I visited a firm that hires out humanoid robots for trade fairs, film sets and university courses. They need an adult-size, powered five-finger robotic hand, left side. Hands now come back with snapped fingers and scuffed covers, and each repair costs a hire. They want 1,000 left hands a year, and as many right ones on a sister order.

**What it must do**
- Go on command between flat hand, fist, hook and a pinch of thumb against index and middle finger.
- Carry a 30 kg case: 300 N on the four hooked fingers.
- Pinch with 8 N at each fingertip, and bear 8 N sideways there.
- Go from flat hand to fist in 1.5 s, empty.
- Keep its hold if the supply fails. Staff must then be able to free it with hand tools.
- Survive a knock on the back of the open fingers, which should give way by at least 35 degrees.

**Limits**
- 225 mm from mounting face to middle fingertip, and 90 mm across the palm at the knuckles.
- 480 g.
- Indoor use, with dust and sweaty hands; wiped with a damp cloth between hires.

**What it fits**
- The robot's wrist has a 64 mm face with six M2.5 threads on a 58 mm circle. Everything behind that face belongs to the robot.
- The lead comes through the middle: 7.4 V, 22 W at most, RS485.
- Hirers change hands on site with a screwdriver, without opening the hand.
- A scuffed back cover must be replaceable without touching the drives.

**Money and means**
They can pay if our works cost stays near 1,100 euros. We have our own machining, assembly and small-batch printing. Regular suppliers do sheet metal, castings, plastics, rubber, springs, gears, heat treatment, coatings and circuit boards.

**Design reasoning**

**What 30 kg does to one finger**

Each finger takes 75 N. I assume a hook with the knuckle bent 50 degrees and the load 12 mm beyond the middle joint. On the longest finger, with 40 mm between joints, that is 75 × (40 sin 50° + 12) = 3.2 N m about the knuckle. If the fingertip is linked back to the palm, the link adds 75 × 12 = 0.9 N m. The drive must therefore hold 4.1 N m, and hold it without current. It need not lift that load.

**Room for the motors**

Nothing may sit behind the mounting face, so forearm motors with tendons are out. Motors inside the fingers would take every knock, and four leads would flex at the knuckles. The finger motors therefore stand in the palm, one under each knuckle.

A 12 mm coreless gearmotor with encoder is 32 mm long. With its retainer and screw housing it reaches 90.5 mm below the knuckle, which sets the palm's length. The fingers fan out, so their motors converge below, and the middle two come within about 1 mm of each other. A fatter motor would not fit.

A separate motor for each fingertip would add four units of 17.4 g, and mass is already tight. Six motors drive eleven joints: four fingers, thumb flexion and thumb swing.

**A screw that holds without current**

A worm wheel of 8 mm radius at the knuckle would carry 4.1 N m as 510 N on a few small teeth. A lead screw pulling on a 12 mm crank does better. The lever is 9.1 mm open, 12.2 mm in the hook and 7 mm shut. The hook puts 4.1 / 0.0122 = 336 N on the screw, against 640 N static for its 4 × 9 × 4 thrust bearing. The thread's core of 5 mm² sees 67 MPa.

The thread is 6-32 with 0.79 mm lead. Its lead angle is 4.8 degrees, and it locks down to a friction of about 0.07. I count on 0.12.

With a 17:1 head the motor gives 0.048 N m at its limit, about 141 N of pull. Open, that is 1.28 N m. The longest finger's pad moves about 118 mm per radian, so it pinches with just under 11 N. It gives about 11 N shut and 16 N midway. The stroke of 16.9 mm at 1,300 rpm takes 0.98 s. A 35:1 head would take 2.0 s and miss the target.

**A tip that follows, a finger that gives way**

Two steel links cross from behind the knuckle to the front of the middle joint. They bend the tip about 90 degrees while the knuckle bends 90. In the hook they share 122 N, or about 110 MPa at the bow of each, against 500 MPa or more for hard-rolled 301.

A rigid crank would pass a blow from behind straight into the locked screw. So the drive pin sits at the lower end of a curved slot in the proximal link. Pulling closes the finger, and a blow lets the pin run up the slot. From open, the finger folds 54 degrees. The little finger folds 45, because a longer slot would bring its drive link against the cross links. A torsion spring of 0.7 mm wire opens the finger again with 20 to 37 N mm.

**A thumb that meets two fingers**

In the pinch the thumb faces 16 N. With the fingers' 17:1 head it would give about 11 N. A 35:1 head in the same motor size pulls 290 N on a lever of 7.4 to 9 mm, which is about 20 N or more at the pad. Its 9.0 mm stroke takes 1.1 s. This motor lies inside the thumb, so it does take knocks, and its lead must flex.

In a power grip the controller limits each finger to 0.7 A, about 40 N in all. The thumb's pad moves about 109 mm per radian, so at rest that loads its screw with 40 × 109 / 7.4 = 590 N. This is only 8% under the bearing's 640 N, so the current limit is essential, and has to be set from a measured grip before release. A bronze crosshead in a T-slot keeps the links' side pull off the screw.

A worm and a sector of a 29-tooth wheel swing the thumb through 80 degrees. At 35% efficiency they give 0.098 × 29 × 0.35 = 0.99 N m, about 14 N at the pad with the thumb wide open. The worm's small lead angle locks it, so no brake is needed. The bracket stops on the case at both ends.

**Metal where the load goes**

The chassis is a milled 7075 plate, 2.5 mm thick with ribs. At the wire window only two legs are left. The 300 N act about 50 mm in front of them: 15 N m on 80 mm³, or 190 MPa. 6061 would leave a margin of only about 1.5. The less loaded drive housings are 6061. Nuts are brass or bronze against stainless screws.

The heel, also 6061, has three pockets milled right through it; solid, it would weigh 3 g more. In the hook the two front neck screws hold it down with about 570 N, 5.5 mm from its weakest section: 3.1 N m on some 160 mm³, or 20 MPa. The threads set the limit, since each needs about 1.6 mm of metal round it.

**Tooling that earns its price**

Four proximal links a hand make 4,000 a year. Each is a hollow, rounded shape that would take long to mill, so the cost aim sends them to die casting in A380. They get 1.5 degrees of draft, and only slots and bores are machined. Index and ring finger share one length. The distal bones are moulded in PA6-GF30 in two lengths, with silicone pads moulded over them. Shells are PC-ABS. Frame and drive pieces stay machined, since each would need its own tool. All four finger drives are alike.

One silicone skin covers the palm and forms the thumb's folded boot, so no joint between two skins lies where the thumb moves. Six studs button it to the back shell.

**Three amps to share**

22 W at 7.4 V is 3 A, yet six motors at rated current draw 3.6 A. The controller lets the digits run in together and then tightens two at a time, while the locked screws keep their force. If that fails, the motors of the five digits at their limit draw about 5.8 A. The wrist socket is therefore a 7 A type, on AWG22 wire, and the board has a 7 A fuse. With the swing motor it would be 6.9 A, over the 6.5 A of the board's plug, so the board must get a limit on the total current that works without the controller.

Each motor has its own six-wire lead to the board. The thumb's lead is clipped on both sides of the swing axis, with slack between.

**Building and mending**

Each finger is pinned together on the bench. Each finger is screwed to the chassis, followed by its housing, spindle and motor. The heel arrives with the swing drive built and its worm shimmed. Board, palm shell, thumb, wrist and back shell follow, and the skin goes on last.

The wrist flange is bolted to the robot alone. The hand is plugged in, slides onto the flange's spigot and is held by four radial M3 screws.

**Check against the brief**

Three changes that this text calls for are not yet in the model: finger screws that can be wound back with a hand key from outside, a limit on the board's total current, and stainless springs and dowels in the knuckles.

- Length: met, 203 mm. Palm: met, about 78 mm.
- Mass: missed. I estimate 532 g, 52 g over, to be weighed. The heel's pockets save only 3 g, so I ask the buyer whether the robot's wrist can carry the rest.
- 300 N hook: screw, bearing, cross links and chassis hold by calculation. Cast links, moulded bones and the screwed joints down to the wrist are to be tested. With the load square to it, an almost open finger loads its screw half as hard again, with over 500 N, so the rating is for a hooked hand.
- 8 N pinch: met by calculation, about 11 N at the worst place. The motor gives this only for a moment at its current limit; the screw then holds it.
- 8 N sideways: to be tested at the cast link's ears. The knuckle's two M2 screws hold by calculation, with about 145 N each in shear.
- Fist in 1.5 s: not shown yet. If all axes move together, the slowest digit takes 1.1 s without load and just under 1.5 s at rated torque, which the supply cannot give all six motors at once. The thumb's run-up and the boot's pull have to be added to this sum.
- Knock: the give is met, 45 degrees at worst; whether every piece survives the blow is to be tested. The encoder cannot see a folded finger, and the thumb has no such escape.
- Hold without supply: to be tested with greased threads.
- Freeing it with hand tools: missed. To free a grip, roll back the boot and take out the thumb's root pin. This is slow, and it does not open the fingers: a bar held by them alone has to be slid out, and a visitor's hand could stay caught. Before any hand is built, each finger's lead screw must therefore be changed to wind back with a hand key from outside; the key's way in has to be worked out, and may cost grams and some of the 22 mm of length in hand.
- Grips on command: to be tested. Six driven axes cover them, but the boot has to stretch by about a third with the thumb right back.
- Supply: to be tested, since it rests on the controller. RS485 has two of the wrist socket's four pins; the matching plug on the robot's lead is to be agreed with the buyer.
- Wrist pattern and change on site: met, with four screws and one plug.
- Back cover: met, with four screws once the skin is peeled back. A worn finger pad is a workshop job, because it is bonded to its bone.
- Dust and wiping: met only in part. Skin and shells can be wiped, but the knuckles are open and will need cleaning and grease. Sleeves would be caught by the drive links, which swing out in front as the fingers close. The hand is instead to go out with a care sheet, if the buyer agrees, which is still open: the firm's workshop brushes out and greases the knuckles after every hire, until a trial with dust and sweat has set how often they need it. Their springs and dowels are plain steel and can rust, so stainless ones must be worked out.
- Cost: not costed. Motors, bought parts and machining hours have to be priced against the 1,100 euros before release. Cast links, shared lengths and identical finger drives serve it.
- Volume: the tools and processes are chosen for 1,000 a year, but our machining capacity for them isn't shown. The right hand isn't drawn yet, and its skin and shells need mirrored moulds.

design.py (build123d, millimetres) builds the pieces and their assembly, and ends with product, the parts list, where each made piece names the folder of its shop programs. Part 1 of 3:

FILE: design.py
"""Five-finger bionic hand, left: six motors, eleven joints."""
import functools
import math
from bisect import bisect
from itertools import accumulate

from build123d import *


# ---- Wrist
FLANGE_D, FLANGE_T = 64, 1.5
FLANGE_PCD, FLANGE_HOLES, FLANGE_HOLE, FLANGE_SINK = 58, 6, 2.9, 4.9
NECK_D, NECK_TOP_D, NECK_BAND, NECK_TOP, NECK_CROWN = 52, 47.5, 10, 21, 40
SPIGOT_D, SPIGOT_TOP, FLANGE_BORE = 47, 9.5, 40
NECK_DECK, NECK_DECK_T, NECK_RIM_D = 13, 2.5, 44.6
PILOT_D, PILOT_H, CABLE_BORE = 14, 1.5, 12
SOCKET_D, SOCKET_PITCH, SOCKET_HOLE = 9, 0.6, 9.1  # thread and panel hole of a push-pull socket of size 0B
SOCKET_L, SOCKET_TAIL, SOCKET_CUP, SOCKET_PCD, SOCKET_NUT_T = 12, 3.5, 2.5, 3, 2
PANEL_T = NECK_DECK_T + PILOT_H
RADIAL_Z, RADIAL_ANGLES = 6, (45, 135, 225, 315)
HEEL_BOLTS = [(x, y) for x in (-14, 14) for y in (-8, 3)]
HEEL_POCKETS = [(((3, -13), 4), ((8.5, -12.5), 2.2)), *[(((x0, -2.5), 2.25), ((x1, -2.5), 2.25)) for x0, x1 in ((-15.5, -11), (12.5, 15.5))]]  # clear of all threads
LEAD_IN, SLIP, PRESS, BOND, END_PLAY = 0.3, 0.04, 0.02, 0.02, 0.08
DRAFT, RIB_DRAFT, CAST_DRAFT, SHUT_OFF = 1, 0.6, 1.5, 3  # degrees: on mouldings, on their ribs, on die castings, and where steel shuts on steel
SUNK_HEADS, HEAD_SUNK = {1.6: (3, 1), 3: (5.5, 1.65)}, 0.1  # ISO 7046 heads, across and high
SINK = {d: d + 2 * (high + HEAD_SUNK) for d, (_, high) in SUNK_HEADS.items()}

# ---- Chassis, in the palm's frame, which leans forward
LEAN, PALM_Y = 7, 17.5
PALM = Pos(0, PALM_Y, 0) * Rot(LEAN, 0, 0)
DECK, HEEL_R, HEEL_Y, HEEL_TAP, HEEL_GROOVE, GROOVE_PLAY = 26, 20, -14.6, 7, 1.5, 0.15
PLATE_T, RIB_H, PLATE_FOOT, PLATE_TOP = 2.5, 2.5, 13.8, -5.3
PLATE_EDGE = [(10, PLATE_FOOT), (16, 28), (16, 46), (29, 60), (33, 76), (35, 100)]
SPINE_TOP, RAIL_POCKET = 52, (3.5, 24)
LEG_RIB, LOW_RIB = (9, 15, 27.2, 50, 3.5), (8, 18, SPINE_TOP, 69, 1.8)  # beside the wire window and under the board: x, x, z, z, height
TAIL_POCKET, TAIL_POCKET_DEEP = (14, 55, 68), 1.2  # keeps the supply socket's pins off the metal: width, from, to
WIRE_WINDOW = (18, 28.5, 48)  # width, from, to
CHASSIS_BOLTS, HEEL_PINS, HEEL_PIN_DEEP = [(-10, 23), (10, 23), (-6, 17.3), (6, 17.3)], [(-4.5, 23), (4.5, 23)], 3.5
SHELL_BOLTS, TAB_R, POST_R = [(-18.5, 108), (-0.25, 117), (18, 107)], 2, 1.9
TONGUE_BOLT, TONGUE_SEAT = (0, 25.5), 2.5
BOARD_W, BOARD_H, BOARD_T, BOARD_Z, BOARD_TAP = 54, 45, 1, 77.5, 4.3
BOARD_HOLES = [(x, y) for x in (-23, 23) for y in (-11, 11)]
BOARD_NOTCH = (4, 12)  # room for the side plugs
CLIP_R, CLIP_T, CLIP_REACH, CLIP_BORE, CLIP_SLIT, CLIP_TAP = 2.4, 2, 4.6, 2.9, 0.8, 5.4

# ---- Fingers: knuckle's x and z, fan, knuckle to middle joint. In a finger's frame the knuckle is the origin and +y the back.
PROXIMAL, LONG_PROXIMAL, SHORT_PROXIMAL = 35, 40, 31
FINGERS = {"index": (-29, 119, -5, PROXIMAL), "middle": (-9.7, 122, -2, LONG_PROXIMAL),
           "ring": (9.2, 120, 2, PROXIMAL), "little": (27.4, 117, 5, SHORT_PROXIMAL)}
CURL = 90
HOOK_LOAD, HOOK_CURL, HOOK_AT = 300, 50, 12  # 30 kg hang on the four fingers, curled so far, this far beyond the middle joints
FINGER_W, FORK_W, KNUCKLE_W, CHANNEL_W, TONGUE_W = 14, 10.4, 10, 6.8, 3.8
PIVOT_D, PIN_D, PIN_LEAD_IN = 3, 2, 0.2
DOWEL_D, PIN_RUN, PIN_TIGHT = PIN_D + PRESS, PIN_D + 0.05, PIN_D  # oversize dowels (+0.005), and their H7 holes: 0.010 to 0.025 tight
PILOT_DRILL, PILOT_PAST = 1.8, 0.6  # in a blind hole the drill goes deeper than the reamer
REAM_OUT = 0.02  # the pivot holes of nylon pieces are reamed so much over size
HEAD_D, HEAD_T, PIN_TAP, KEY_AF, KEY_DEEP = 4, 0.5, 4.3, 1.5, 1.5
FINGER_ROOM = FINGER_W + 2 * (HEAD_T + 0.3)
LINK_T, LINK_X, LINK_EYE, LINK_WAIST, STAY_AT = 1, 2, 2.3, 1.2, 6.5
LINK_PIN_D, LINK_PIN_PLAY, STAY_EYE = 2.5, 0.03, 1.9  # the link pins between their shoulders
BOW_AT, BOW_R, BOW_W = (5.8, 4.9), 5.2, 2.6  # the cross links bow round the return spring of a shut finger
CRANK, CRANK_ANGLE, SLOT_W, SLOT_PATH = 12, 140, 2.3, [(-8.7, 9.4), (-6.8, 13), (-3.6, 16)]
SHORT_SLOT_PATH = [*SLOT_PATH[:2], (-5.2, 14.8)]  # the little finger's slot ends before the drive link meets its cross links
SCOOP, SCOOP_R, BACK_GAP, KNUCKLE_EAR, JOINT_EAR, BOSS_R = 11.3, 5.5, 3.2, 4, 3.4, 2.8
PROXIMAL_ROOT, PROXIMAL_END, PROXIMAL_R, PROXIMAL_EDGE = (-13.9, 5.6), (-10.2, 4), (5.2, 2), 0.5  # front and back
WAIST, WAIST_AT = 1, 14  # each flank is drawn in so far, this far under the middle joint
WINDOW_TOP, WINDOW_W, WINDOW_R, WINDOW_BROW, MOUTH = 18.2, 6, 0.8, 2.8, (-10.6, 12.4)  # the square window, and the inner corner of the mouth under it
TUNNEL, TUNNEL_W, TUNNEL_R = (-9.5, 2.25), 8, (3.4, 0.8)  # front and back
DRIVE_LINK, DRIVE_LINK_T, DRIVE_HEAD_W = 16, 4, 6.2
SILL_AT, SILL_R, SILL_W = 2.8, 1.3, 3  # the nose on the drive link's head, narrowed to pass between the cross links
KNUCKLE_FOOT, KNUCKLE_T, KNUCKLE_BOLTS = -16, 6.5, (-8.5, -13.5)
WIRE_D, COIL_R, COIL_PITCH, COIL_SWEEP, SPRING_LEGS, PRELOAD = 0.7, 4.5, 0.71, 8 * 360 + 65, (7.8, 8), 110
ARBOR_D, ARBOR_BORE, ARBOR_L = 7.5, 3.1, 6.5  # the coil's bore is 8.3 open and 8.0 shut
KNUCKLE_GAP, LEG_HOLE, LEG_HOLE_DEEP, BAR_D, BAR_AT = 7.1, 1.5, 3, 2.2, 6.5  # the spring's legs lie in a hole and on a bar
PAD_BASE, PAD_SLANT, COLLAR = 4.4, -14, 1.2
BONE_WALL, BONE_POCKET_Z, BONE_POCKET_GAP, BONE_POCKET_PITCH = 2, 10.5, 7, 15  # pockets from both sides leave a bone an even wall, and key its pad
# Rows of a sculpted body: z, half width, front, back, fullness (2 is an ellipse), and the back's own if it differs
PAD = [(2, 7, -9.8, 2.8, 3), (9, 6.4, -9.8, 2.2, 2.8), (16, 6.2, -10, 1.7, 2.6), (28, 5.9, -11, 0.6, 2.5), (34, 5.5, -12.4, -1.9, 2.4),
       (39.5, 4.9, -13.8, -5.6, 2.3), (42.5, 3.7, -13.7, -8.2, 2.2), (44, 0.7, -11.8, -10.8, 2)]
SHORT_PAD = [(2, 6.6, -9.6, 2.8, 3), (9, 5.8, -9.6, 2, 2.8), (14, 5.6, -9.7, 1.5, 2.6), (19, 5.5, -10.2, 0.6, 2.5), (24, 5.3, -11.5, -1.4, 2.4),
             (29, 4.8, -12.8, -4.6, 2.3), (31.5, 3.7, -12.7, -6.8, 2.2), (33, 0.7, -10.6, -9.6, 2)]
PAD_WALL, PAD_RIB_PITCH, PAD_RIB_W, PAD_RIB_H = 1.3, 2.3, 1.2, 0.4
CUFF_AT, CUFF_W, CUFF_H = 0.3, 1, 0.3  # the bead round a pad's mouth
PIP_D, PIP_BACK, PIP_SKIN = (2.4, 0.6), 8, 0.3  # four pips, so far from the tip and under the skin, centre a bone in its pad's mould

# ---- Screw drives, in the finger's frame
SCREW_Y, SCREW_D, SCREW_LEAD, CENTRE_HOLE = -9, 3.5, 25.4 / 32, 0.9  # 6-32 UNC, the steepest stock thread of this size
PLUNGER_W, PLUNGER_T, PLUNGER_L, CLEVIS_W, CLEVIS_DEEP, CLEVIS_R, NUT_L = 6.5, 6, 23.5, 4.2, 3.5, 2.5, 8
LUG_W, LUG_L, LUG_H, LUG_SLOT, FOOT_CHAMFER, CUTTER_R = 2, 3, 1.2, 4, 0.8, 1.5
HOUSING_W, HOUSING_TOP, HOUSING_FOOT, BLOCK_L, BLOCK_FRONT, GUIDE_FRONT = 14, -20.5, -55.5, 6.5, -17.5, -13.5
HOUSING_BOLTS, HOUSING_LUG = [(5.15, -25), (-5.15, -45)], 4
GUIDE_W, GUIDE_R = 9.8, 3.2  # beside its two lugs the guide's walls are thinned
GUIDE_PLAY = 0.05
BEARING_BORE, BEARING_D, BEARING_T, RACE_T, SEAT_DEEP, SCREW_WAY = 4, 9, 4, 1.2, 5.5, 4.5  # seats a thrust ball bearing F4-9M
DOG_W, DOG_L, POCKET_L, POCKET_DEEP, POCKET_R = 1.5, 1.8, 3.8, 2.2, 0.55  # the motor's flats drive in the worm's slot and in a screw's blind pocket
JOURNAL_D, LINER_L, LINER_PRESS = 5, 2.8, 0.03  # a screw's head runs in a bronze bush
SHIM_T, WASHER_T = 0.5, 0.3  # a chosen shim leaves thumb and worm END_PLAY; a finger's thinner washer leaves 0.28 +-0.19, which its spring takes up
RETAINER_T, RETAINER_BORE, RETAINER_BOLTS, REGISTER_H, REGISTER_GAP = 3, 6, [(-5, -6.3), (5, -6.3)], 1, 4.4
MOTOR_D, GEARHEAD_L, MOTOR_L, ENCODER_D, ENCODER_L = 12, 10, 20, 9, 2
MOTOR_PCD, NOSE_H, OUTPUT_D, LEAD_OUT = 9.5, 1, 3, 27
SCREW_L, THUMB_SCREW_L = 27.8, 21.5
THRUST_Z, DOG_Z = SEAT_DEEP - BEARING_T, NOSE_H + SHIM_T + END_PLAY - RETAINER_T  # the two faces of a screw's head, from the retainer's face

# ---- Thumb swing, in the palm's frame
SWING_X, SWING_Y, SPREAD, SWING = -19, -35, 9, 80
MODULE, WHEEL_TEETH, WHEEL_SHIFT, WHEEL_T, WORM_D, WORM_Z = 0.6, 29, 0.5, 5, 7, 37.5
WORM_Y = SWING_Y + (MODULE * WHEEL_TEETH + WORM_D) / 2 + WHEEL_SHIFT * MODULE
WHEEL_R, WHEEL_HUB_R = MODULE * (WHEEL_TEETH / 2 + 1 + WHEEL_SHIFT), 6.8
WHEEL_GAPS = [(k + 0.5) * 360 / WHEEL_TEETH - SPREAD for k in range(-8, 2)]  # only the nine teeth that the swing uses are cut
WORM_THREAD, WORM_NECK_D, WORM_DOG_D, WORM_BORE, WORM_BUSH_L, THRUST_FLANGE = (4.5, 14.3), 5.4, 3.8, 8.5, 3, 1
STOP_FACE, STOP_FLAT, SET_SCREW_Z = 6, (1.5, 4.5), 44  # the bracket's two flats meet the case so far from the swing axis
CASE_X, CASE_Y, CASE_FOOT, CASE_WALL = (-28, -9.5), (SWING_Y + STOP_FACE, WORM_Y + 5.5), (12, 30.7), 2.5
CASE_BOLTS = [(-5, -25), (8, -21.5)]
CASE_EAR, CASE_TAP, WORM_GROOVE, BACKLASH = 3.4, 4.4, 0.4, 0.04
WINDOW_H, WHEEL_WINDOWS = 6.6, [(-11, 8, 2.3), (-6, 8, 4)]  # from the swing axis: x, x, depth
GUARD_GAP, GUARD_T, GUARD_BOLT, GUARD_EAR_R = 0.6, 1.2, (-11.5, 28.5), 2.2
WORM_SEAT = Location(Plane((CASE_X[1], WORM_Y, WORM_Z), x_dir=(0, 1, 0), z_dir=(-1, 0, 0)))
WORM_PHASE = CASE_X[1] - SWING_X + math.pi * MODULE / 2  # a groove faces the wheel's tooth
ARM_R, ARM_T, ARM_Z, SHAFT_D, SHAFT_L = 4.5, 3.2, (31, 47.8), 4, 20
WORM_JOURNAL_D, WORM_BUSH_BORE = 3.98, 4  # the worm runs in stock sintered bushes, 4 H8 when pressed in
CASE_CLIP = Pos(SWING_X - 2.5, WORM_Y + 2.5, ARM_Z[1] + ARM_T) * Rot(0, 0, 180)
BUSH_WALL, BUSH_FLANGE, HUB_H = 0.75, 0.75, 7
WHEEL_PINS = [(-4, 3), (4, 3)]
ROOT_OUT, ROOT_Z, THUMB_LEAN, FLEX = 16.5, 47, 35, (-10, 50)
BRACKET_W, BRACKET_GAP, BRACKET_FLOOR, FORK_ROOT, FLOOR_END, BRACKET_SOLE = 13.7, 8.3, 3, 5, 11, 4
SWIVEL = PALM * Pos(SWING_X, SWING_Y, 0) * Rot(0, 0, 90 + SPREAD)
THUMB = SWIVEL * Pos(0, ROOT_OUT, ROOT_Z) * Rot(-THUMB_LEAN, 0, 0)

# ---- Thumb, in its own frame: the root pivot is the origin and +y the back
TIP_PIVOT, TIP_PIN, TIP_ROOT_W = (-12.5, 70), (11, 0.8), HOUSING_W - 0.4
ANCHOR_R, ANCHOR_ANGLE, ANCHOR_D, ANCHOR_RUN, ANCHOR_BOSS = 9, 200, 3, 3.05, 3
PULL_LINK, PULL_LINK_T, PULL_EYE, PULL_WAIST, TRUNNION_D = 14, 1.5, 4.25, 2.2, 6
NUT_W, NUT_HALF, NUT_TOP, TRUNNION_SPAN = 5, 3.5, 5.5, BRACKET_GAP - 0.2
SHOE_W, SHOE_Y, SLOT_CUTTER_D = 10.5, (-5.7, -4.5), 6  # the nut's shoe runs in a T-slot of the block
THUMB_BLOCK, THUMB_FRONT, BLOCK_CHAMFER, CHANNEL_R = (8.6, 30.5), -16, 1.2, 1.3
CHEEK_T, CHEEK_BACK, CHEEK_BOLTS = 1.6, -5, (12.5, 21.5)
THUMB_SEAT = Pos(0, SCREW_Y, THUMB_BLOCK[1]) * Rot(0, 180, 0)
THUMB_LINK_BENDS, THUMB_LINK_T, THUMB_LINK_W, THUMB_LINK_STEP = [(1.5, 10.2), (1.5, 61)], 2.6, 6, -4.8
SLEEVE_W, SLEEVE_D, SLEEVE_R, SLEEVE_Y, SLEEVE_Z, SLEEVE_WALL, SLEEVE_SLANT = 21.4, 23, 6, -6, (38, 64.5), 1.2, -4
SLEEVE_BOLT, SLEEVE_BEVEL = (-5.5, 52), 0.5
SLEEVE_KEY, BEAD_H, BEAD_R = 1.4, 1.1, 8.8
TIP = [(-6, 9.5, -5.3, 14.5, 3.5), (3, 9.5, -6.3, 13.6, 3.5), (8, 9.5, -6.7, 11.2, 3.2), (15, 9.3, -6.4, 8.8, 2.9), (20.5, 8.5, -4.8, 7.9, 2.6),
       (24, 6.8, -2.2, 7.1, 2.3), (26, 4.2, 0.8, 6, 2.1), (26.7, 1, 3, 4.2, 2)]
TIP_BASE, TIP_SLANT = 4.5, 13
TIP_HOLLOW = [(-20, 10.8, -3.4, 6.8), (15, 9.6, -2.6, 5), (21.5, 7, 0.4, 4.2)]  # z, width, front and back of the hollow that keeps its wall even
NAIL_W, NAIL_L, NAIL_Z, NAIL_DEEP = 13, 13, 18, 0.4

# ---- Skin, in the product's frame
PALM_ROWS = [(19, 23, -23.5, 23, 2, 2), (25, 26.7, -24, 23.5, 2.3, 2.1), (30, 29.4, -24, 23.5, 3.15, 2.3), (41, 32.6, -22.5, 24, 3.3, 2.5),
             (56, 35.5, -19, 24, 3.3, 2.8), (72, 37.5, -16.5, 23.5, 3.4, 2.9), (90, 38.5, -15.5, 22.5, 3.6, 2.9), (105, 38.7, -14.5, 22, 4, 3),
             (116, 38.7, -13.5, 21, 4, 3.2), (122, 38.7, -12, 18.5, 4, 3.6), (126, 38.7, -9, 14.5, 4, 4), (128, 38.7, -7, 11, 4, 4)]
RUBBER_T, SHELL_T, BACK_T, SEAM_GAP = 1.2, 1.2, 1.6, 0.2
SEAM = [(2.5, 98.5), (8, 95), (11, 84), (14.5, 60), (16, 42), (18, 34), (26, 31)]  # y, z of the rubber's edge
SIDE_WALL, SIDE_TOP = (-4.5, 2.5), 120
SIDE_ROOT = (34.6, 84)  # x and z from which the shell is solid under its side walls
LEDGE = [(12, 34), (17, 42), (27, 65), (31.5, 86), (33, 98.3)]  # x, z of the ledges' inner edge: the back shell runs on under the rubber
STUDS, STUD_D, STUD_HEAD = [(42, 3), (65, 2), (86, 1)], 3.5, 5  # height, and steps round from the side
RIM = [(-42, 104), (-29, 100.5), (-17, 102.5), (-4, 105), (10, 102.8), (27, 99.3), (42, 102)]  # x, z of the palm's top edge
ARCH = [(-42, 122), (-22, 126.3), (-4, 127.5), (17, 125.5), (42, 119.5)]  # x, z of the back shell's top edge
SCALLOPS, SCALLOP_R = [(-19.7, 125.6), (-0.3, 126.5), (18.7, 124.3)], 5  # x, z of the dips in that edge between the fingers
RIM_LAND, RIM_LAND_W = 0.5, 64  # the land that blunts that edge where the wall leans over the knuckles
RIB_R, RIB_SUNK, RIB_TOP, RIB_PITCH, RIB_RISE, RIM_BEAD_R = 1.3, 0.3, 89.5, 5.2, 5.5, 0.8
RIB_STARTS = [None, None, -24, -15, -10, -4, 1, 4, 7, 10]  # x at which each rib begins; the first two run right round
TENDONS, TENDON_R, TENDON_ROWS = (-19, 0, 18), 9, [(66, -0.4), (82, 0.3), (98, 0.6), (112, 0.6), (122, -1.5)]
THUMB_GAP, THUMB_GAP_R = (-7.5, 68), 10  # x and z to which the palm shell is open for the swing drive
DECK_LEVEL = -8  # the palm shell's deck slopes with the chassis, and is level with the rubber's rim at this y
BALL_RIB, BALL_RIB_Z = (-3.7, -2.7), (DECK + 0.5, 72)  # props the ball of the thumb on the worm case's foot
BALL_LINING = (0.97, 0.94)  # the share of the ball's height that the rubber's and the shell's inside keep, for even walls
BOOT_T, BOOT_LIP, BOOT_STRETCH = 1, 40, 1.1
# Rings of the boot's cone, in the swivel's frame: out and up of the lowest and the highest point, half width, shift to the back, fullness
CONE = [(47, 77, 25, 93, 12.8, 0, 3.2), (41.5, 66, 19.3, 89.4, 15.4, 0.6, 2.8)]
# The cone's lower edge and those of the two folds: eight points each, from the back over the top to the front
CRESTS = [[(-47, -10, 64), (-41, -19, 79), (-29, -29, 75), (-25, -41, 63), (-31, -45, 46), (-41, -38, 33), (-47, -22, 30), (-49, -8, 43)],
          [(-42, -7, 59), (-38, -15, 74), (-23, -26, 71), (-17, -38, 60), (-21, -41, 43), (-31, -34, 28), (-40, -18, 25), (-43, -5, 38)],
          [(-37, -6, 54), (-34, -12, 69), (-17, -22, 69), (-8, -34, 58), (-8, -36, 40), (-15, -30, 24), (-28, -17, 22), (-36, -4, 33)]]
RING_POINTS, BOOT_RIM, BOOT_SEAM_R = 48, 1.4, 0.3
CONE_R, CREST_R, GROOVE_R, BLEND_R = 40, 4, 0.8, 5
GROOVE_SHARE, GROOVE_DEEP = 0.3, (4.6, 8)  # a groove's share of a fold's length; its depth at the front, and at the back, which the swing draws out
ROOT_AT, ROOT_HALF, ROOT_R, ROOT_FULLNESS = (226, 46.2), (20.5, 21), 32, 2.8  # the boot's root: angle round the palm and height, half sizes on this radius
BLEND_W, BLEND_H = 3.5, (0.45, -0.3)  # over this width the root runs out into the palm, from and to these heights
BALL_X, BALL_INSIDE = -8, 14  # the ball of the thumb
BALL = [(15, 0, 22), (21, 0, 22), (27, 2, 25), (33, 4.8, 27), (41, 8, 28), (50, 10, 26), (57, 10, 23), (63, 7.3, 19), (69, 3, 17), (79, 0, 17), (130, 0, 17)]  # z, height, spread


def polar(r, angle, about=(0, 0)):
    return about[0] + r * math.cos(math.radians(angle)), about[1] + r * math.sin(math.radians(angle))


def slider(r, angle, link):
    """Where a link from a crank pin meets the line of the screw."""
    y, z = polar(r, angle)
    return z + math.copysign(math.sqrt(link ** 2 - (y - SCREW_Y) ** 2), link)


DRIVE_PIN = polar(CRANK, CRANK_ANGLE)
LINK_ROOT, LINK_TIP = polar(7.5, 68), polar(7.4, 152)  # the crossed link's pins, from the knuckle and from the middle joint
CLEVIS_Z = slider(CRANK, CRANK_ANGLE, -DRIVE_LINK)
STROKE = CLEVIS_Z - slider(CRANK, CRANK_ANGLE + CURL, -DRIVE_LINK)
ANCHOR = polar(ANCHOR_R, ANCHOR_ANGLE)
BRACKET_ANCHOR = polar(ANCHOR_R, ANCHOR_ANGLE - THUMB_LEAN, (ROOT_OUT, ROOT_Z))
NUT_Z, NUT_LOW, NUT_HIGH = (slider(ANCHOR_R, ANCHOR_ANGLE - a, PULL_LINK) for a in (0, *FLEX))
LINK_PIN = (TIP_PIVOT[0] + TIP_PIN[0], TIP_PIVOT[1] + TIP_PIN[1])
THUMB_W = HOUSING_W + 2 * CHEEK_T
GUIDE_FLOOR = SCREW_Y - PLUNGER_T / 2 - GUIDE_PLAY
RAIL_TOP, RAIL_Z = SCREW_Y + PLUNGER_T / 2 + GUIDE_PLAY, (HOUSING_TOP + HOUSING_FOOT + BLOCK_L) / 2
HUB_Z = WORM_Z + WHEEL_T / 2
COIL_END = COIL_PITCH * COIL_SWEEP / 720
SPRING_BAR = polar(BAR_AT, COIL_SWEEP + 90, polar(COIL_R + (WIRE_D + BAR_D) / 2, COIL_SWEEP))
SPRING_HOLE = (*polar((LEG_HOLE - WIRE_D) / 2, -40, (-COIL_END, COIL_R)), PLATE_TOP)
T_SLOT_W, T_SLOT_Y = SHOE_W + 4 * GUIDE_PLAY, (SCREW_Y + SHOE_Y[0] - GUIDE_PLAY, SCREW_Y + SHOE_Y[1] + GUIDE_PLAY)
T_SLOT_END, CHANNEL_END = NUT_HIGH + SLOT_CUTTER_D, NUT_HIGH + NUT_TOP + GUIDE_PLAY
ON_PLATE = [Pos(x, 0, z) * Rot(0, fan, 0) for x, z, fan, _ in FINGERS.values()]
KNUCKLES = [PALM * place for place in ON_PLATE]
PALM_BOLTS = [KNUCKLES[i] * Pos(HOUSING_BOLTS[k][0], GUIDE_FRONT, HOUSING_BOLTS[k][1]) for i, k in ((0, 0), (2, 0), (3, 1))]
PALM_BOSS = 1.5
UP, DOWN = (Align.CENTER, Align.CENTER, Align.MIN), (Align.CENTER, Align.CENTER, Align.MAX)
TO_X, FROM_X, TO_FRONT, TO_BACK, FLIP = Rot(0, 90, 0), Rot(0, -90, 0), Rot(90, 0, 0), Rot(-90, 0, 0), Rot(0, 180, 0)
TONGUE_LUG = PALM * Pos(TONGUE_BOLT[0], RIB_H, TONGUE_BOLT[1]) * TO_BACK
FAR = 200


# ---- Sculpting
def oval(half, deep, front, back=None, count=32):
    """Points at even steps round a full ellipse."""
    def quarter(n):
        fine = [complex(half * math.cos(t) ** (2 / n), deep * math.sin(t) ** (2 / n)) for t in (k * math.pi / 400 for k in range(201))]
        run = [0, *accumulate(abs(b - a) for a, b in zip(fine, fine[1:]))]
        spots = [(bisect(run, s := run[-1] * (k + 0.5) * 4 / count) - 1, s) for k in range(count // 4)]
        return [fine[i] + (fine[i + 1] - fine[i]) * (s - run[i]) / (run[i + 1] - run[i]) for i, s in spots]

    quarters = {1: quarter(back or front), -1: quarter(front)}
    return [(sx * p.real, sy * p.imag) for sx, sy in ((1, 1), (-1, 1), (-1, -1), (1, -1)) for p in quarters[sy][::sx * sy]]


def even(rows, count):
    """Rows at even steps, on curves that pass through the given ones and never overshoot them."""
    steps = [math.dist(a[:4], b[:4]) for a, b in zip(rows, rows[1:])]
    rates = [[(v - u) / h for u, v in zip(a, b)] for a, b, h in zip(rows, rows[1:], steps)]
    slopes = [rates[0], *([2 * p * q / (p + q) if p * q > 0 else 0 for p, q in zip(a, b)] for a, b in zip(rates, rates[1:])), rates[-1]]
    out = []
    for i in range(count):
        s, k = i * sum(steps) / (count - 1), 0
        while k < len(steps) - 1 and s > steps[k]:
            s, k = s - steps[k], k + 1
        t, h = s / steps[k], steps[k]
        out.append([(1 + 2 * t) * (1 - t) ** 2 * a + t * (1 - t) ** 2 * h * p + t * t * (3 - 2 * t) * b + t * t * (t - 1) * h * q
                    for a, b, p, q in zip(rows[k], rows[k + 1], slopes[k], slopes[k + 1])])
    return out


def hoop(ring):
    return Wire([Edge.make_spline(ring, periodic=True, parameters=list(range(len(ring) + 1)))])


def lofted(rings):
    return Solid.make_loft([hoop(ring) for ring in rings])


def tangents(ring):
    return [(after - before).normalized() for before, after in zip(ring[-1:] + ring, ring[1:] + ring[:1])]


def rounded(rings, radii):
    """For each ring between the first and the last, the five rings that round it off: to its radius, or as far as its neighbours leave room."""
    def corner(p, t, a, b, r):
        u, v = (q - p - t * (q - p).dot(t) for q in (a, b))
        half = math.radians(180 - u.get_angle(v)) / 2
        return p, (a - p) / u.length, (b - p) / v.length, u.length, v.length, math.cos(half), r * math.tan(half)

    def arc(before, this, after):
        p, back, on, behind, ahead, weight, leg = this
        leg *= 0.95 * (1 + ((before[-1] + leg) / behind) ** 6 + ((leg + after[-1]) / ahead) ** 6) ** (-1 / 6)
        return [p + (back * (1 - t) ** 2 + on * t ** 2) * leg / (1 - 2 * t * (1 - t) * (1 - weight)) for t in (0, 0.27, 0.5, 0.73, 1)]

    ends = [[(0,)] * len(rings[0])]
    corners = [[corner(*at, r) for at in zip(ring, tangents(ring), before, after)] for before, ring, after, r in zip(rings, rings[1:], rings[2:], radii)]
    return [[list(ring) for ring in zip(*map(arc, *three))] for three in zip(ends + corners, corners, corners[1:] + ends)]


def folded(bends):
    """A solid that is lofted through the rings of each bend, and runs straight from one bend to the next."""
    faces = [Face(hoop(bends[0][0])), Face(hoop(bends[-1][-1]))]
    faces += [Face.make_surface_from_curves(hoop(a[-1]).edge(), hoop(b[0]).edge()) for a, b in zip(bends, bends[1:])]
    faces += [Shell.make_loft([hoop(ring) for ring in bend]).face() for bend in bends if len(bend) > 1]
    return Solid(Shell(faces))


def body(rows, wall=0.0, shaped=lambda p: p):
    """A smooth solid along z; with a wall, the room inside it, which runs past both ends."""
    if wall:
        pairs = [(rows[max(k - 1, 0)], rows[min(k + 1, len(rows) - 1)]) for k in range(len(rows))]
        rows = [[r[0], *(r[i] + way * wall * math.hypot(1, (b[i] - a[i]) / (b[0] - a[0])) for i, way in ((1, -1), (2, 1), (3, -1))), *r[4:]]
                for r, (a, b) in zip(rows, pairs)]
        rows[0][0] -= wall / 10
        rows[-1][0] += wall / 10
    return lofted([[shaped(Vector(x, (y0 + y1) / 2 + y, z)) for x, y in oval(half, (y1 - y0) / 2, *n)] for z, half, y0, y1, *n in even(rows, 22)])


def core_rows(rows):
    """The bone under a pad."""
    inner = [(z - PAD_WALL * k / len(rows), half - PAD_WALL, y0 + PAD_WALL, y1 - PAD_WALL, n) for k, (z, half, y0, y1, n) in enumerate(rows[:-1])]
    z, half, y0, y1, n = inner[-1]
    return inner + [(rows[-1][0] - 1.2 * PAD_WALL, half / 2, (3 * y0 + y1) / 4, (y0 + 3 * y1) / 4, 2)]


@functools.cache
def fine_rows(rows):
    return even(rows, 100)


def row_at(rows, z):
    fine = fine_rows(tuple(rows))
    k = min(max(bisect([r[0] for r in fine], z), 1), 99)
    return [u + (v - u) * (z - fine[k - 1][0]) / (fine[k][0] - fine[k - 1][0]) for u, v in zip(fine[k - 1], fine[k])]


def pad_core(rows):
    """The bone under a pad, with its pips."""
    (z, half, y0, y1, _), (_, _, next0, next1, _) = (row_at(rows, rows[-1][0] - PIP_BACK + dz) for dz in (0, 1))
    skin = [Plane((0, y0, z), z_dir=(0, -1, next0 - y0)), Plane((0, y1, z), z_dir=(0, 1, y1 - next1)),
            *[Plane((side * half, (y0 + y1) / 2, z), z_dir=(side, 0, 0)) for side in (1, -1)]]
    return body(core_rows(rows)) + [Solid.make_cone(PIP_D[0] / 2, PIP_D[1] / 2, PAD_WALL + 0.5, place.offset(-PAD_WALL - 0.5 - PIP_SKIN)) for place in skin]


def finger_core(rows):
    """A finger's bone under its pad, with the pockets."""
    def disc(z):
        _, _, y0, y1, _ = row_at(core_rows(rows), z)
        return ((y0 + y1) / 2, z), (y1 - y0) / 2 - BONE_WALL

    pips = rows[-1][0] - PIP_BACK
    run = pips + BONE_POCKET_GAP / 2 - BONE_POCKET_Z
    count = round(run / BONE_POCKET_PITCH)
    with BuildPart() as pockets:
        with BuildSketch(Plane.YZ.offset(BONE_WALL / 2)):
            add([belt(disc(z), disc(z + run / count - BONE_POCKET_GAP)) for z in (BONE_POCKET_Z + k * run / count for k in range(count))])
            with Locations(disc(pips + PIP_D[0])[0]):
                Circle(BONE_WALL / 2)
        extrude(amount=FINGER_W / 2, taper=-DRAFT)
        mirror(about=Plane.YZ)
    return pad_core(rows) - pockets.part


def on_ball(p, share=1.0):
    """Lifts a point of the palm onto the ball of the thumb."""
    _, high, spread = row_at(BALL, p.Z)
    off = min(abs(p.X - BALL_X) / (spread if p.X > BALL_X else BALL_INSIDE), 1)
    return p - Vector(0, (p.Y < 0) * share * high * math.cos(math.pi / 2 * off) ** 2, 0)


def palm_ring(z, sunk):
    """Points round the palm at a height, from the little finger's side over the back to the front."""
    _, half, y0, y1, *n = row_at(PALM_ROWS, z)
    return [Vector(x, (y0 + y1) / 2 + y, z) for x, y in oval(half - sunk, (y1 - y0) / 2 - sunk, *n, count=96)]


@functools.cache
def palm_body(wall=0.0, ball=0.0):
    return body(PALM_ROWS, wall, lambda p: on_ball(p, ball) if ball else p)


def root_ring(wider, proud=None):
    """Points round the boot's root, so far above the skin; without a height, on a plane inside the palm."""
    ring, skin = [], palm_body(ball=1)
    for x, z in oval(ROOT_HALF[0] + wider, ROOT_HALF[1] + wider, ROOT_FULLNESS, count=RING_POINTS):
        axis, ray = Vector(0, 0, ROOT_AT[1] + z), Vector(*polar(1, ROOT_AT[0] - math.degrees(x / ROOT_R)))
        if proud is None:
            ring.append(axis + ray * ROOT_R / 2 / math.cos(x / ROOT_R))
        else:
            hit, normal = skin.find_intersection_points(Axis(axis + ray * FAR, -ray))[0]
            ring.append(hit + normal * proud)
    return ring


def boot_ring(s0, h0, s1, h1, half, shift, n):
    low, high = Vector(shift, s0, h0), Vector(shift, s1, h1)
    return [Plane(SWIVEL).from_local_coords((low + high) / 2 + Vector(x, 0, 0) + (high - low).normalized() * y)
            for x, y in oval(half, (high - low).length / 2, n, count=RING_POINTS)]


def crest_ring(points):
    """The smoothest closed curve through the points."""
    def share(turn):
        return (1 + 2 * sum(math.cos(k * turn) for k in range(1, len(points) // 2)) + math.cos(len(points) / 2 * turn)) / len(points)

    return [sum((Vector(p) * share(math.tau * (i / RING_POINTS - k / len(points))) for k, p in enumerate(points)), Vector()) for i in range(RING_POINTS)]


def beside(ring, along, inward):
    """A ring of the boot, moved toward the root and toward its own middle."""
    middle = sum(ring, Vector()) / len(ring)
    return [p + t.cross(middle - p).normalized() * along + (middle - p).normalized() * inward for p, t in zip(ring, tangents(ring))]


def fold(crest, following):
    """The groove behind a crest, and the two shoulders of the fold that follows it."""
    (front, back), middle = GROOVE_DEEP, sum(crest, Vector()) / RING_POINTS
    depths = [front + (back - front) * math.cos(math.pi * k / RING_POINTS) ** 2 for k in range(RING_POINTS)]
    groove = [p + (q - p) * GROOVE_SHARE / 2 + (middle - p).normalized() * deep for p, q, deep in zip(crest, following, depths)]
    return [groove, [p + (q - p) * GROOVE_SHARE for p, q in zip(crest, following)], following]


def lining(before, bend, after):
    """A bend's rings, a wall further in."""
    ways = [(before, bend[0]), *zip(bend, bend[2:]), (bend[-1], after)]
    return [[p + (b - a).cross(t).normalized() * BOOT_T for p, t, a, b in zip(ring, tangents(ring), *way)] for ring, way in zip(bend, ways)]


def slab(x, y, z):
    return Solid.make_box(x[1] - x[0], y[1] - y[0], z[1] - z[0], Plane((x[0], y[0], z[0])))


def wide(width):
    return -width / 2, width / 2


def rise(run, angle):
    return run * math.tan(math.radians(angle))


def above(z, slant, thick=FAR, draft=0):
    """What lies above a plane that slants about x; with draft, above a shallow roof whose ridge lies at x = 0."""
    with BuildPart() as zone:
        with BuildSketch(Plane.XZ):
            eaves = -rise(FAR / 2, draft)
            Polygon((-FAR / 2, eaves), *[(0, 0)] * bool(draft), (FAR / 2, eaves), (FAR / 2, thick), (-FAR / 2, thick), align=None)
        extrude(amount=FAR / 2, both=True)
    return Pos(0, 0, z) * Rot(slant, 0, 0) * zone.part


def belt(*discs):
    """The outline drawn tight round discs (centre, radius), taken anticlockwise; a negative radius is a hollow."""
    runs = []
    for (a, ra), (b, rb) in zip(discs, discs[1:] + discs[:1]):
        side = math.degrees(math.atan2(b[1] - a[1], b[0] - a[0]) - math.acos((ra - rb) / math.dist(a, b)))
        runs.append((side, polar(ra, side, a), polar(rb, side, b)))
    edges = []
    for (centre, r), (before, _, start), (after, end, onward) in zip(discs, runs[-1:] + runs, runs):
        turn = (after - before) % 360 - 360 * (r < 0)
        edges += [Edge.make_three_point_arc(start, polar(r, before + turn / 2, centre), end)] if r else []
        edges.append(Edge.make_line(end, onward))
    return Face(Wire(edges))


def across(face, width):
    """A side view (y, z), drawn out evenly to both sides."""
    return Solid.extrude(Plane.YZ.offset(-width / 2) * face, (width, 0, 0))


def drafted(face, width):
    """A side view (y, z), drawn out to both sides with draft."""
    with BuildPart() as halves:
        extrude(Plane.YZ * face, width / 2, taper=DRAFT)
        mirror(about=Plane.YZ)
    return halves.part


def flared(width, y, draft):
    """A gap that has this width at y, and opens toward the back; with negative draft, toward the front."""
    with BuildPart() as gap:
        with BuildSketch():
            Polygon(*[(side * (width / 2 + rise(run, draft)), y + run) for side in (1, -1) for run in wide(60)[::side]], align=None)
        extrude(amount=FAR, both=True)
    return gap.part


def cross_hole(at, d):
    return across(Face(Wire.make_circle(d / 2, Plane((*at, 0)))), FAR)


def pin_hole(at, width, d=PIN_TIGHT):
    """A cross hole into which a dowel is pressed from +x."""
    return cross_hole(at, d) + Solid.make_cone(d / 2 + PIN_LEAD_IN, PIN_LEAD_IN, d / 2, Plane((width / 2, *at), z_dir=(-1, 0, 0)))


def under(curve):
    """What lies under a curve (x, z)."""
    with BuildPart() as zone:
        with BuildSketch(Plane.XZ):
            with BuildLine():
                Spline(*curve)
                Polyline(curve[-1], (curve[-1][0], 0), (curve[0][0], 0), curve[0])
            make_face()
        extrude(amount=FAR / 2, both=True)
    return zone.part


def behind_seam(gap):
    """What lies behind the rubber's edge and the side walls."""
    seam = [(y + gap, z + gap) for y, z in SEAM]
    with BuildPart() as zone:
        with BuildSketch(Plane.YZ):
            with BuildLine():
                Spline(*seam)
                Polyline(seam[-1], (FAR, seam[-1][1]), (FAR, FAR), (seam[0][0], FAR), seam[0])
            make_face()
        extrude(amount=FAR / 2, both=True)
    return zone.part


# ---- Wrist
def flange_profile():
    """An open ring: it is bolted to the host alone, and the hand then goes onto its spigot."""
    r, s = FLANGE_D / 2, (SPIGOT_D - SLIP) / 2
    return [(FLANGE_BORE / 2, 0), (r, 0), (r, FLANGE_T - LEAD_IN), (r - LEAD_IN, FLANGE_T), (s, FLANGE_T), (s, SPIGOT_TOP - 0.5), (s - 0.5, SPIGOT_TOP),
            (FLANGE_BORE / 2, SPIGOT_TOP)]


def radial_places(r):
    return [Rot(0, 0, a) * Pos(r, 0, RADIAL_Z) * TO_X for a in RADIAL_ANGLES]


def make_wrist_flange():
    with BuildPart() as flange:
        with BuildSketch(Plane.XZ):
            Polygon(*flange_profile(), align=None)
        revolve(axis=Axis.Z)
        with Locations((0, 0, FLANGE_T)), PolarLocations(FLANGE_PCD / 2, FLANGE_HOLES):
            CounterSinkHole(FLANGE_HOLE / 2, FLANGE_SINK / 2, counter_sink_angle=90)
        with Locations(*radial_places(SPIGOT_D / 2)):
            Hole(3 / 2, (SPIGOT_D - FLANGE_BORE) / 2 + 1)
    return flange.part


def neck_inside():
    r, roof = SPIGOT_D / 2, NECK_DECK - NECK_DECK_T
    return [(r + 0.6, FLANGE_T), (r, FLANGE_T + 0.6), (r, roof), (SOCKET_HOLE / 2, roof)]


def neck_deck():
    r, top = (PILOT_D - SLIP) / 2, NECK_DECK + PILOT_H
    return [(SOCKET_HOLE / 2, top), (r - LEAD_IN, top), (r, top - LEAD_IN), (r, NECK_DECK), (NECK_RIM_D / 2, NECK_DECK), (NECK_RIM_D / 2, NECK_TOP)]


def make_wrist_neck():
    with BuildPart() as neck:
        with BuildSketch(Plane.XZ):
            with BuildLine():
                Polyline((NECK_D / 2, NECK_BAND), (NECK_D / 2, FLANGE_T), *neck_inside(), *neck_deck(), (NECK_TOP_D / 2, NECK_TOP))
                RadiusArc((NECK_TOP_D / 2, NECK_TOP), (NECK_D / 2, NECK_BAND), NECK_CROWN)
            make_face()
        revolve(axis=Axis.Z)
        with Locations(*radial_places(NECK_D / 2)):
            CounterSinkHole(3.2 / 2, SINK[3] / 2, 4, 90)
        with Locations(*HEEL_BOLTS):
            Hole(3.4 / 2)
    return neck.part


def make_heel():
    """The wedge between the wrist and the chassis, in the palm's frame"""
    level = PALM.inverse() * Pos(0, 0, NECK_DECK)
    with BuildPart() as heel:
        with Locations((0, HEEL_Y, DECK)):
            Cylinder(HEEL_R, DECK, align=DOWN)
        split(bisect_by=Plane(level))
        split(bisect_by=Plane.XZ.offset(PLATE_T))
        with Locations(level):
            Hole(CABLE_BORE / 2)
            Hole(PILOT_D / 2, PILOT_H + LEAD_IN)
            with Locations(*HEEL_BOLTS):
                Hole(3 / 2)
        add(slab(wide(FAR), (CASE_Y[0] - GROOVE_PLAY, CASE_Y[1] + GROOVE_PLAY), (DECK - HEEL_GROOVE, FAR)), mode=Mode.SUBTRACT)  # keys the worm case
        with BuildSketch(Plane(level)):  # these pockets save weight
            add([belt(*discs) for discs in HEEL_POCKETS])
        extrude(amount=FAR, both=True, mode=Mode.SUBTRACT)
        with Locations(*[(x, y, DECK) for x, y in CASE_BOLTS]):
            Hole(3 / 2)
        with Locations(*[Pos(x, -PLATE_T, z) * TO_BACK for x, z in CHASSIS_BOLTS]):
            Hole(3 / 2, HEEL_TAP)
        with Locations(*[Pos(x, -PLATE_T, z) * TO_BACK for x, z in HEEL_PINS]):
            CounterSinkHole(PIN_TIGHT / 2, PIN_D / 2 + PIN_LEAD_IN, HEEL_PIN_DEEP, 90)
            Hole(PILOT_DRILL / 2, HEEL_PIN_DEEP + PILOT_PAST)
    return heel.part


# ---- Chassis and board
def on_plate(place, x, z):
    p = (place * Pos(x, 0, z)).position
    return p.X, p.Z


def board_bolts():
    return [(x, BOARD_Z + y) for x, y in BOARD_HOLES]


def make_chassis():
    top = [on_plate(place, x, PLATE_TOP) for place in ON_PLATE[::-1] for x in (FINGER_W / 2, -FINGER_W / 2)]
    rib = PLATE_EDGE[:3] + [(LOW_RIB[1], SPINE_TOP)]
    with BuildPart() as chassis:
        with BuildSketch(Plane.XZ):
            Polygon(*PLATE_EDGE, *top, *[(-x, z) for x, z in PLATE_EDGE[::-1]], align=None)
            add(belt((SHELL_BOLTS[1], TAB_R), ((SHELL_BOLTS[1][0], SHELL_BOLTS[1][1] - 10), TAB_R)))
        extrude(amount=PLATE_T)
        with BuildSketch(Plane.XZ):  # rails key the drive housings and close their guides; their pockets hold grease
            for place, (_, _, fan, _) in zip(ON_PLATE, FINGERS.values()):
                with Locations(on_plate(place, 0, RAIL_Z)):
                    RectangleRounded(PLUNGER_W, HOUSING_TOP - HOUSING_FOOT - BLOCK_L - 0.2, 2, rotation=-fan)
                    RectangleRounded(*RAIL_POCKET, CUTTER_R, rotation=-fan, mode=Mode.SUBTRACT)
        extrude(amount=-RAIL_TOP)
        with BuildSketch(Plane.XZ):  # spine and board bosses
            Polygon(*rib, *[(-x, z) for x, z in rib[::-1]], align=None)
            with Locations(*board_bolts()):
                Circle(2.3)
        extrude(amount=-RIB_H)
        add([slab(sorted((side * x0, side * x1)), (0, high), (z0, z1)) for x0, x1, z0, z1, high in (LEG_RIB, LOW_RIB) for side in (1, -1)])
        with BuildSketch(Plane.XZ):
            with Locations((0, sum(TAIL_POCKET[1:]) / 2)):
                RectangleRounded(TAIL_POCKET[0], TAIL_POCKET[2] - TAIL_POCKET[1], 2.5)
        extrude(amount=TAIL_POCKET_DEEP, mode=Mode.SUBTRACT)
        with BuildSketch(Plane.XZ):
            with Locations((0, sum(WIRE_WINDOW[1:]) / 2)):
                RectangleRounded(WIRE_WINDOW[0], WIRE_WINDOW[2] - WIRE_WINDOW[1], 3.5)
        extrude(amount=FAR, both=True, mode=Mode.SUBTRACT)
        with Locations(*[Pos(x, RIB_H, z) * TO_BACK for x, z in CHASSIS_BOLTS]):
            CounterSinkHole(3.2 / 2, SINK[3] / 2, counter_sink_angle=90)
        with Locations(Plane.XZ):
            with Locations(*SHELL_BOLTS, *[on_plate(place, *at) for place in ON_PLATE for at in HOUSING_BOLTS]):
                Hole(2.2 / 2)
            with Locations(*HEEL_PINS):
                Hole(PIN_RUN / 2)
            with Locations(TONGUE_BOLT, *[on_plate(place, 0, z) for place in ON_PLATE for z in KNUCKLE_BOLTS]):
                Hole(2 / 2)
        with Locations(*[Pos(x, RIB_H, z) * TO_BACK for x, z in board_bolts()]):
            Hole(2 / 2, BOARD_TAP)
    return chassis.part


def board_outline():
    with BuildSketch() as outline:
        Rectangle(BOARD_W, BOARD_H)
        with GridLocations(BOARD_W, 0, 2, 1):
            Rectangle(2 * BOARD_NOTCH[0], BOARD_NOTCH[1], mode=Mode.SUBTRACT)
        fillet(outline.vertices(), 1)
    return outline.sketch


def make_control_board():
    with BuildPart() as board:
        extrude(board_outline(), BOARD_T)
        with Locations(*BOARD_HOLES):
            Hole(2.2 / 2)
    return board.part

def make_cable_clip():
    """The wires are pushed through the slit one by one, and a turn of tape makes them tight in the eye"""
    with BuildPart() as clip:
        extrude(belt(((0, 0), CLIP_R), ((CLIP_REACH, -CLIP_R), 0), ((CLIP_REACH, CLIP_R), 0)), CLIP_T)
        with BuildSketch(Plane.XZ), Locations((CLIP_REACH, CLIP_R)):
            Circle(CLIP_R)
        extrude(amount=CLIP_R, both=True)
        with BuildSketch(Plane.XZ), Locations((CLIP_REACH, CLIP_R)):
            Circle(CLIP_BORE / 2)
            Rectangle(CLIP_SLIT, CLIP_R, align=(Align.CENTER, Align.MIN))
        extrude(amount=CLIP_R, both=True, mode=Mode.SUBTRACT)
        Hole(2.2 / 2)
    return clip.part


# ---- Screw drives
def bearing_seat(tapped_deep=BLOCK_L):
    """One bore for the thrust bearing and the retainer's register, and the retainer's tapped holes, from the face z = 0 upward"""
    r = BEARING_D / 2
    with BuildPart() as seat:
        with BuildSketch(Plane.XZ):
            Polygon((0, 0), (r + LEAD_IN, 0), (r, LEAD_IN), (r, SEAT_DEEP), (SCREW_WAY / 2, SEAT_DEEP), (SCREW_WAY / 2, BLOCK_L + 1), (0, BLOCK_L + 1), align=None)
        revolve(axis=Axis.Z)
        with Locations(*RETAINER_BOLTS):
            Cylinder(2 / 2, tapped_deep, align=UP)
    return seat.part


def make_drive_housing():
    floor = HOUSING_FOOT + BLOCK_L
    with BuildPart() as housing:
        add(slab(wide(HOUSING_W), (GUIDE_FRONT, -PLATE_T), (HOUSING_FOOT, HOUSING_TOP)))
        add(slab(wide(HOUSING_W), (BLOCK_FRONT, -PLATE_T), (HOUSING_FOOT, floor)))
        with BuildSketch(Plane.XZ):  # the plunger's guide
            with Locations((0, floor)):
                RectangleRounded(PLUNGER_W + 2 * GUIDE_PLAY, FAR, CUTTER_R, align=(Align.CENTER, Align.MIN))
        extrude(amount=-GUIDE_FLOOR, mode=Mode.SUBTRACT)
        with BuildSketch(Plane.XZ):
            for side, low, high in ((1, floor, HOUSING_BOLTS[0][1] - HOUSING_LUG), (-1, HOUSING_BOLTS[1][1] + HOUSING_LUG, 0)):
                with Locations((side * (GUIDE_W + HOUSING_W) / 2, (low + high) / 2)):
                    RectangleRounded(HOUSING_W, high - low, GUIDE_R)
        extrude(amount=FAR, mode=Mode.SUBTRACT)
        with BuildSketch(Plane.XZ):  # the ends of this slot stop the plunger's lug
            with Locations((0, CLEVIS_Z - PLUNGER_L + (LUG_L - STROKE) / 2)):
                RectangleRounded(LUG_SLOT, STROKE + LUG_L + 2 * GUIDE_PLAY, (LUG_SLOT - LUG_W) / 2)
        extrude(amount=FAR, mode=Mode.SUBTRACT)
        with Locations((0, SCREW_Y, HOUSING_FOOT)):
            add(bearing_seat(), mode=Mode.SUBTRACT)
        with Locations(Plane.XZ), Locations(*HOUSING_BOLTS):
            Hole(2 / 2)
    return housing.part


def make_retainer():
    """Its register enters the bearing seat; one reamed bore centres the motor's nose and the spindle's bush"""
    with BuildPart() as plate:
        with BuildSketch():
            with Locations((0, (BLOCK_FRONT - PLATE_T) / 2 - SCREW_Y - 0.1)):
                RectangleRounded(HOUSING_W, -BLOCK_FRONT - PLATE_T - 0.2, 1)
        extrude(amount=-RETAINER_T)
        Cylinder((BEARING_D - BOND) / 2, REGISTER_H, align=UP)
        with Locations((0, 0, REGISTER_H), Pos(0, 0, -RETAINER_T) * FLIP):
            CounterSinkHole(RETAINER_BORE / 2, RETAINER_BORE / 2 + LEAD_IN, counter_sink_angle=90)
        add(slab(wide(FAR), wide(REGISTER_GAP), (0, FAR)), mode=Mode.SUBTRACT)
        with PolarLocations(MOTOR_PCD / 2, 2):
            CounterSinkHole(1.7 / 2, SINK[1.6] / 2, counter_sink_angle=90)
        with Locations(*RETAINER_BOLTS):
            Hole(2.2 / 2)
    return plate.part


def screw_bush_profile():
    r = (RETAINER_BORE + LINER_PRESS) / 2
    return [(JOURNAL_D / 2, LINER_L), (r - 0.1, LINER_L), (r, LINER_L - LEAD_IN), (r, 0), (JOURNAL_D / 2, 0)]


def make_screw_bush():
    """Pressed in flush with the retainer's register, on a mandrel that keeps its bore to size"""
    with BuildPart() as bush:
        with BuildSketch(Plane.XZ):
            Polygon(*screw_bush_profile()[::-1], align=None)
        revolve(axis=Axis.Z)
    return bush.part


def screw_profile(length):
    r, seat, head, step = SCREW_D / 2, (BEARING_BORE - BOND) / 2, (JOURNAL_D - SLIP) / 2, SEAT_DEEP - RACE_T
    return [(0, length - CENTRE_HOLE), (0.5, length), (r - 0.6, length), (r, length - 0.6), (r, step + LEAD_IN), (seat, step), (seat, THRUST_Z),
            (head, THRUST_Z), (head, DOG_Z + PIN_LEAD_IN), (head - PIN_LEAD_IN, DOG_Z), (0, DOG_Z)]


def make_lead_screw(length=SCREW_L):
    with BuildPart() as screw:
        with BuildSketch(Plane.XZ):
            Polygon(*screw_profile(length)[::-1], align=None)
        revolve(axis=Axis.Z)
        with BuildSketch(Plane.XY.offset(DOG_Z)):  # the motor's flatted shaft drives in this pocket, which leaves the journal whole
            RectangleRounded(POCKET_L, DOG_W, POCKET_R)
        extrude(amount=POCKET_DEEP, mode=Mode.SUBTRACT)
    return screw.part


def make_thumb_lead_screw():
    return make_lead_screw(THUMB_SCREW_L)


def plunger_side():
    half = PLUNGER_T / 2
    return belt(((0, 0), CLEVIS_R), ((-half, -CLEVIS_DEEP), 0), ((-half, -PLUNGER_L), 0), ((half, -PLUNGER_L), 0), ((half, -CLEVIS_DEEP), 0))


def make_plunger():
    """The lead screw's nut, with the fork that shows above the palm. The origin is the fork's pin."""
    half = PLUNGER_T / 2
    with BuildPart() as plunger:
        add(across(plunger_side(), PLUNGER_W))
        chamfer(plunger.edges().filter_by(Axis.Y).group_by(Axis.Z)[0], FOOT_CHAMFER)
        add(slab(wide(CLEVIS_W), wide(FAR), (-CLEVIS_DEEP, FAR)), mode=Mode.SUBTRACT)
        add(slab(wide(LUG_W), (-half - LUG_H, -half), (-PLUNGER_L, LUG_L - PLUNGER_L)))
        Hole(SCREW_D / 2)
        Hole((SCREW_D + 0.1) / 2, PLUNGER_L - NUT_L)
        add(cross_hole((0, 0), PIN_RUN), mode=Mode.SUBTRACT)
    return plunger.part


def flat_link(outline, thick, holes):
    """A link along x; holes are (x, diameter)."""
    with BuildPart() as link:
        extrude(outline, thick)
        for x, d in holes:
            with Locations((x, 0)):
                Hole(d / 2)
    return link.part


def make_drive_link():
    """Its head fills the proximal link's mouth, and its nose is the window's sill."""
    with BuildPart() as link:
        extrude(belt(((0, 0), LINK_EYE), ((DRIVE_LINK, 0), LINK_EYE)), DRIVE_LINK_T / 2, both=True)
        extrude(belt(((DRIVE_LINK, 0), LINK_EYE), ((DRIVE_LINK + SILL_AT, 0), SILL_R)), SILL_W / 2, both=True)
        with Locations((DRIVE_LINK, 0)):
            Cylinder(LINK_EYE, DRIVE_HEAD_W)
        with Locations((0, 0, DRIVE_LINK_T / 2), (DRIVE_LINK, 0, DRIVE_HEAD_W / 2)):
            CounterSinkHole(PIN_TIGHT / 2, PIN_D / 2 + PIN_LEAD_IN, counter_sink_angle=90)
    return link.part


# ---- Fingers
def link_tip(length):
    return LINK_TIP[0], length + LINK_TIP[1]


def cross_link_holes(length):
    """For the anchor pin, and for the two shouldered pins that tie a pair of links together."""
    span = math.dist(LINK_ROOT, link_tip(length))
    return [(0, PIN_RUN), (span - STAY_AT, PIN_TIGHT), (span, PIN_TIGHT)]


def make_cross_link(length=PROXIMAL):
    holes = cross_link_holes(length)
    span = holes[-1][0]
    waist, stay = span - 2 * STAY_AT, ((span - STAY_AT, 0), STAY_EYE)
    return flat_link(belt(((0, 0), LINK_EYE), ((BOW_AT[0], BOW_AT[1] - BOW_W), BOW_R), ((waist, -LINK_WAIST), 0), stay, ((span, 0), LINK_EYE),
                          stay, ((waist, LINK_WAIST), 0), (BOW_AT, -BOW_R)), LINK_T, holes)


def make_long_cross_link():
    return make_cross_link(LONG_PROXIMAL)


def make_short_cross_link():
    return make_cross_link(SHORT_PROXIMAL)


def make_knuckle():
    with BuildPart() as knuckle:
        add(across(belt(((0, 0), COIL_R), ((-PLATE_T, PLATE_TOP), 0), ((KNUCKLE_T, PLATE_TOP), 0), (LINK_ROOT, BOSS_R)), KNUCKLE_W))
        add(slab(wide(KNUCKLE_W), (0, KNUCKLE_T), (KNUCKLE_FOOT, PLATE_TOP)))
        add(slab(wide(KNUCKLE_GAP), wide(FAR), (PLATE_TOP, FAR)), mode=Mode.SUBTRACT)
        add([cross_hole((0, 0), PIVOT_D), pin_hole(LINK_ROOT, KNUCKLE_W)], mode=Mode.SUBTRACT)
        with Locations(SPRING_HOLE):
            Hole(LEG_HOLE / 2, LEG_HOLE_DEEP)
        with Locations(Plane.XZ), Locations(*[(0, z) for z in KNUCKLE_BOLTS]):
            Hole(2.1 / 2)
    return knuckle.part


def proximal_section(z, length):
    """Round in front and drawn in at the waist; the flanks fall away from the parting line at y = 0."""
    waist, seat = length - WAIST_AT, HEAD_D / 2
    off = min(max((waist - z) / (waist - seat), (z - waist) / (WAIST_AT - seat)), 1)
    half = FINGER_W / 2 - WAIST * math.cos(math.pi / 2 * off) ** 2
    front, back = (a + (b - a) * (z + 5) / (length + 10) for a, b in zip(PROXIMAL_ROOT, PROXIMAL_END))
    corners = [(front + PROXIMAL_R[0], PROXIMAL_R[0]), (0, 0), (back - PROXIMAL_R[1], PROXIMAL_R[1])]
    return Pos(0, 0, z) * belt(*[((side * (half - r - rise(abs(y), CAST_DRAFT)), y), r) for side in (1, -1) for y, r in corners[::side]])


def proximal_rooms(length):
    """The hollows that open to the front, to the back and upward."""
    floor, fork, top = length / 2 + 1.5, length - BACK_GAP, min(WINDOW_TOP, length - SCOOP - WINDOW_BROW)
    low = MOUTH[1] - 2 * WINDOW_R
    with BuildPart() as front:  # the mouth opens into the window: the drive link swings through both when the finger folds
        with BuildSketch(Plane.XZ.offset(-TUNNEL[0] - 1)), Locations((0, (low + top) / 2)):
            RectangleRounded(WINDOW_W, top - low, WINDOW_R)
        extrude(amount=8, taper=-CAST_DRAFT)
        brow = [((y, MOUTH[1] + rise(MOUTH[0] - y, SHUT_OFF)), 0) for y in (SPRING_BAR[0], -20)]
        add(across(belt(*brow, ((-20, -8), 0), ((SPRING_BAR[0], -7), 0)), FAR) & flared(CHANNEL_W, SPRING_BAR[0], -CAST_DRAFT))
    with BuildPart() as back:  # the channel for the links, and the fork for the knuckle
        add(across(belt(((MOUTH[0], 5), 0), ((12, 0), 0), ((12, floor + rise(12 - TUNNEL[1], SHUT_OFF)), 0),
                        ((TUNNEL[0] + 0.2, floor - rise(TUNNEL[1] - TUNNEL[0], SHUT_OFF)), 0), (MOUTH, 0)), FAR) & flared(CHANNEL_W, SPRING_BAR[0], CAST_DRAFT))
        add(across(belt(((-7, 3.3), 0), ((-7, -5), 0), ((12, -6), 0), ((12, 10.8), 0), (LINK_ROOT, BOSS_R + 0.6)), FAR) & flared(FORK_W, -COIL_R, CAST_DRAFT))
    with BuildPart() as tunnel:  # it widens into the fork of the middle joint
        for z, width in ((floor - 1, TUNNEL_W), (fork, FORK_W), (fork + 30, FORK_W + 2 * rise(30, CAST_DRAFT))):
            with BuildSketch(Plane.XY.offset(z)) as section:
                with Locations((0, sum(TUNNEL) / 2)):
                    Rectangle(width, TUNNEL[1] - TUNNEL[0] + 2 * rise(z - floor, CAST_DRAFT))
                for end, r in zip((0, -1), TUNNEL_R):
                    fillet(section.vertices().group_by(Axis.Y)[end], r)
        loft(ruled=True)
        add(TO_FRONT * flared(FORK_W, fork, CAST_DRAFT) & slab(wide(FAR), (0, 8), (fork, fork + 30)))
    return front.part, back.part, tunnel.part
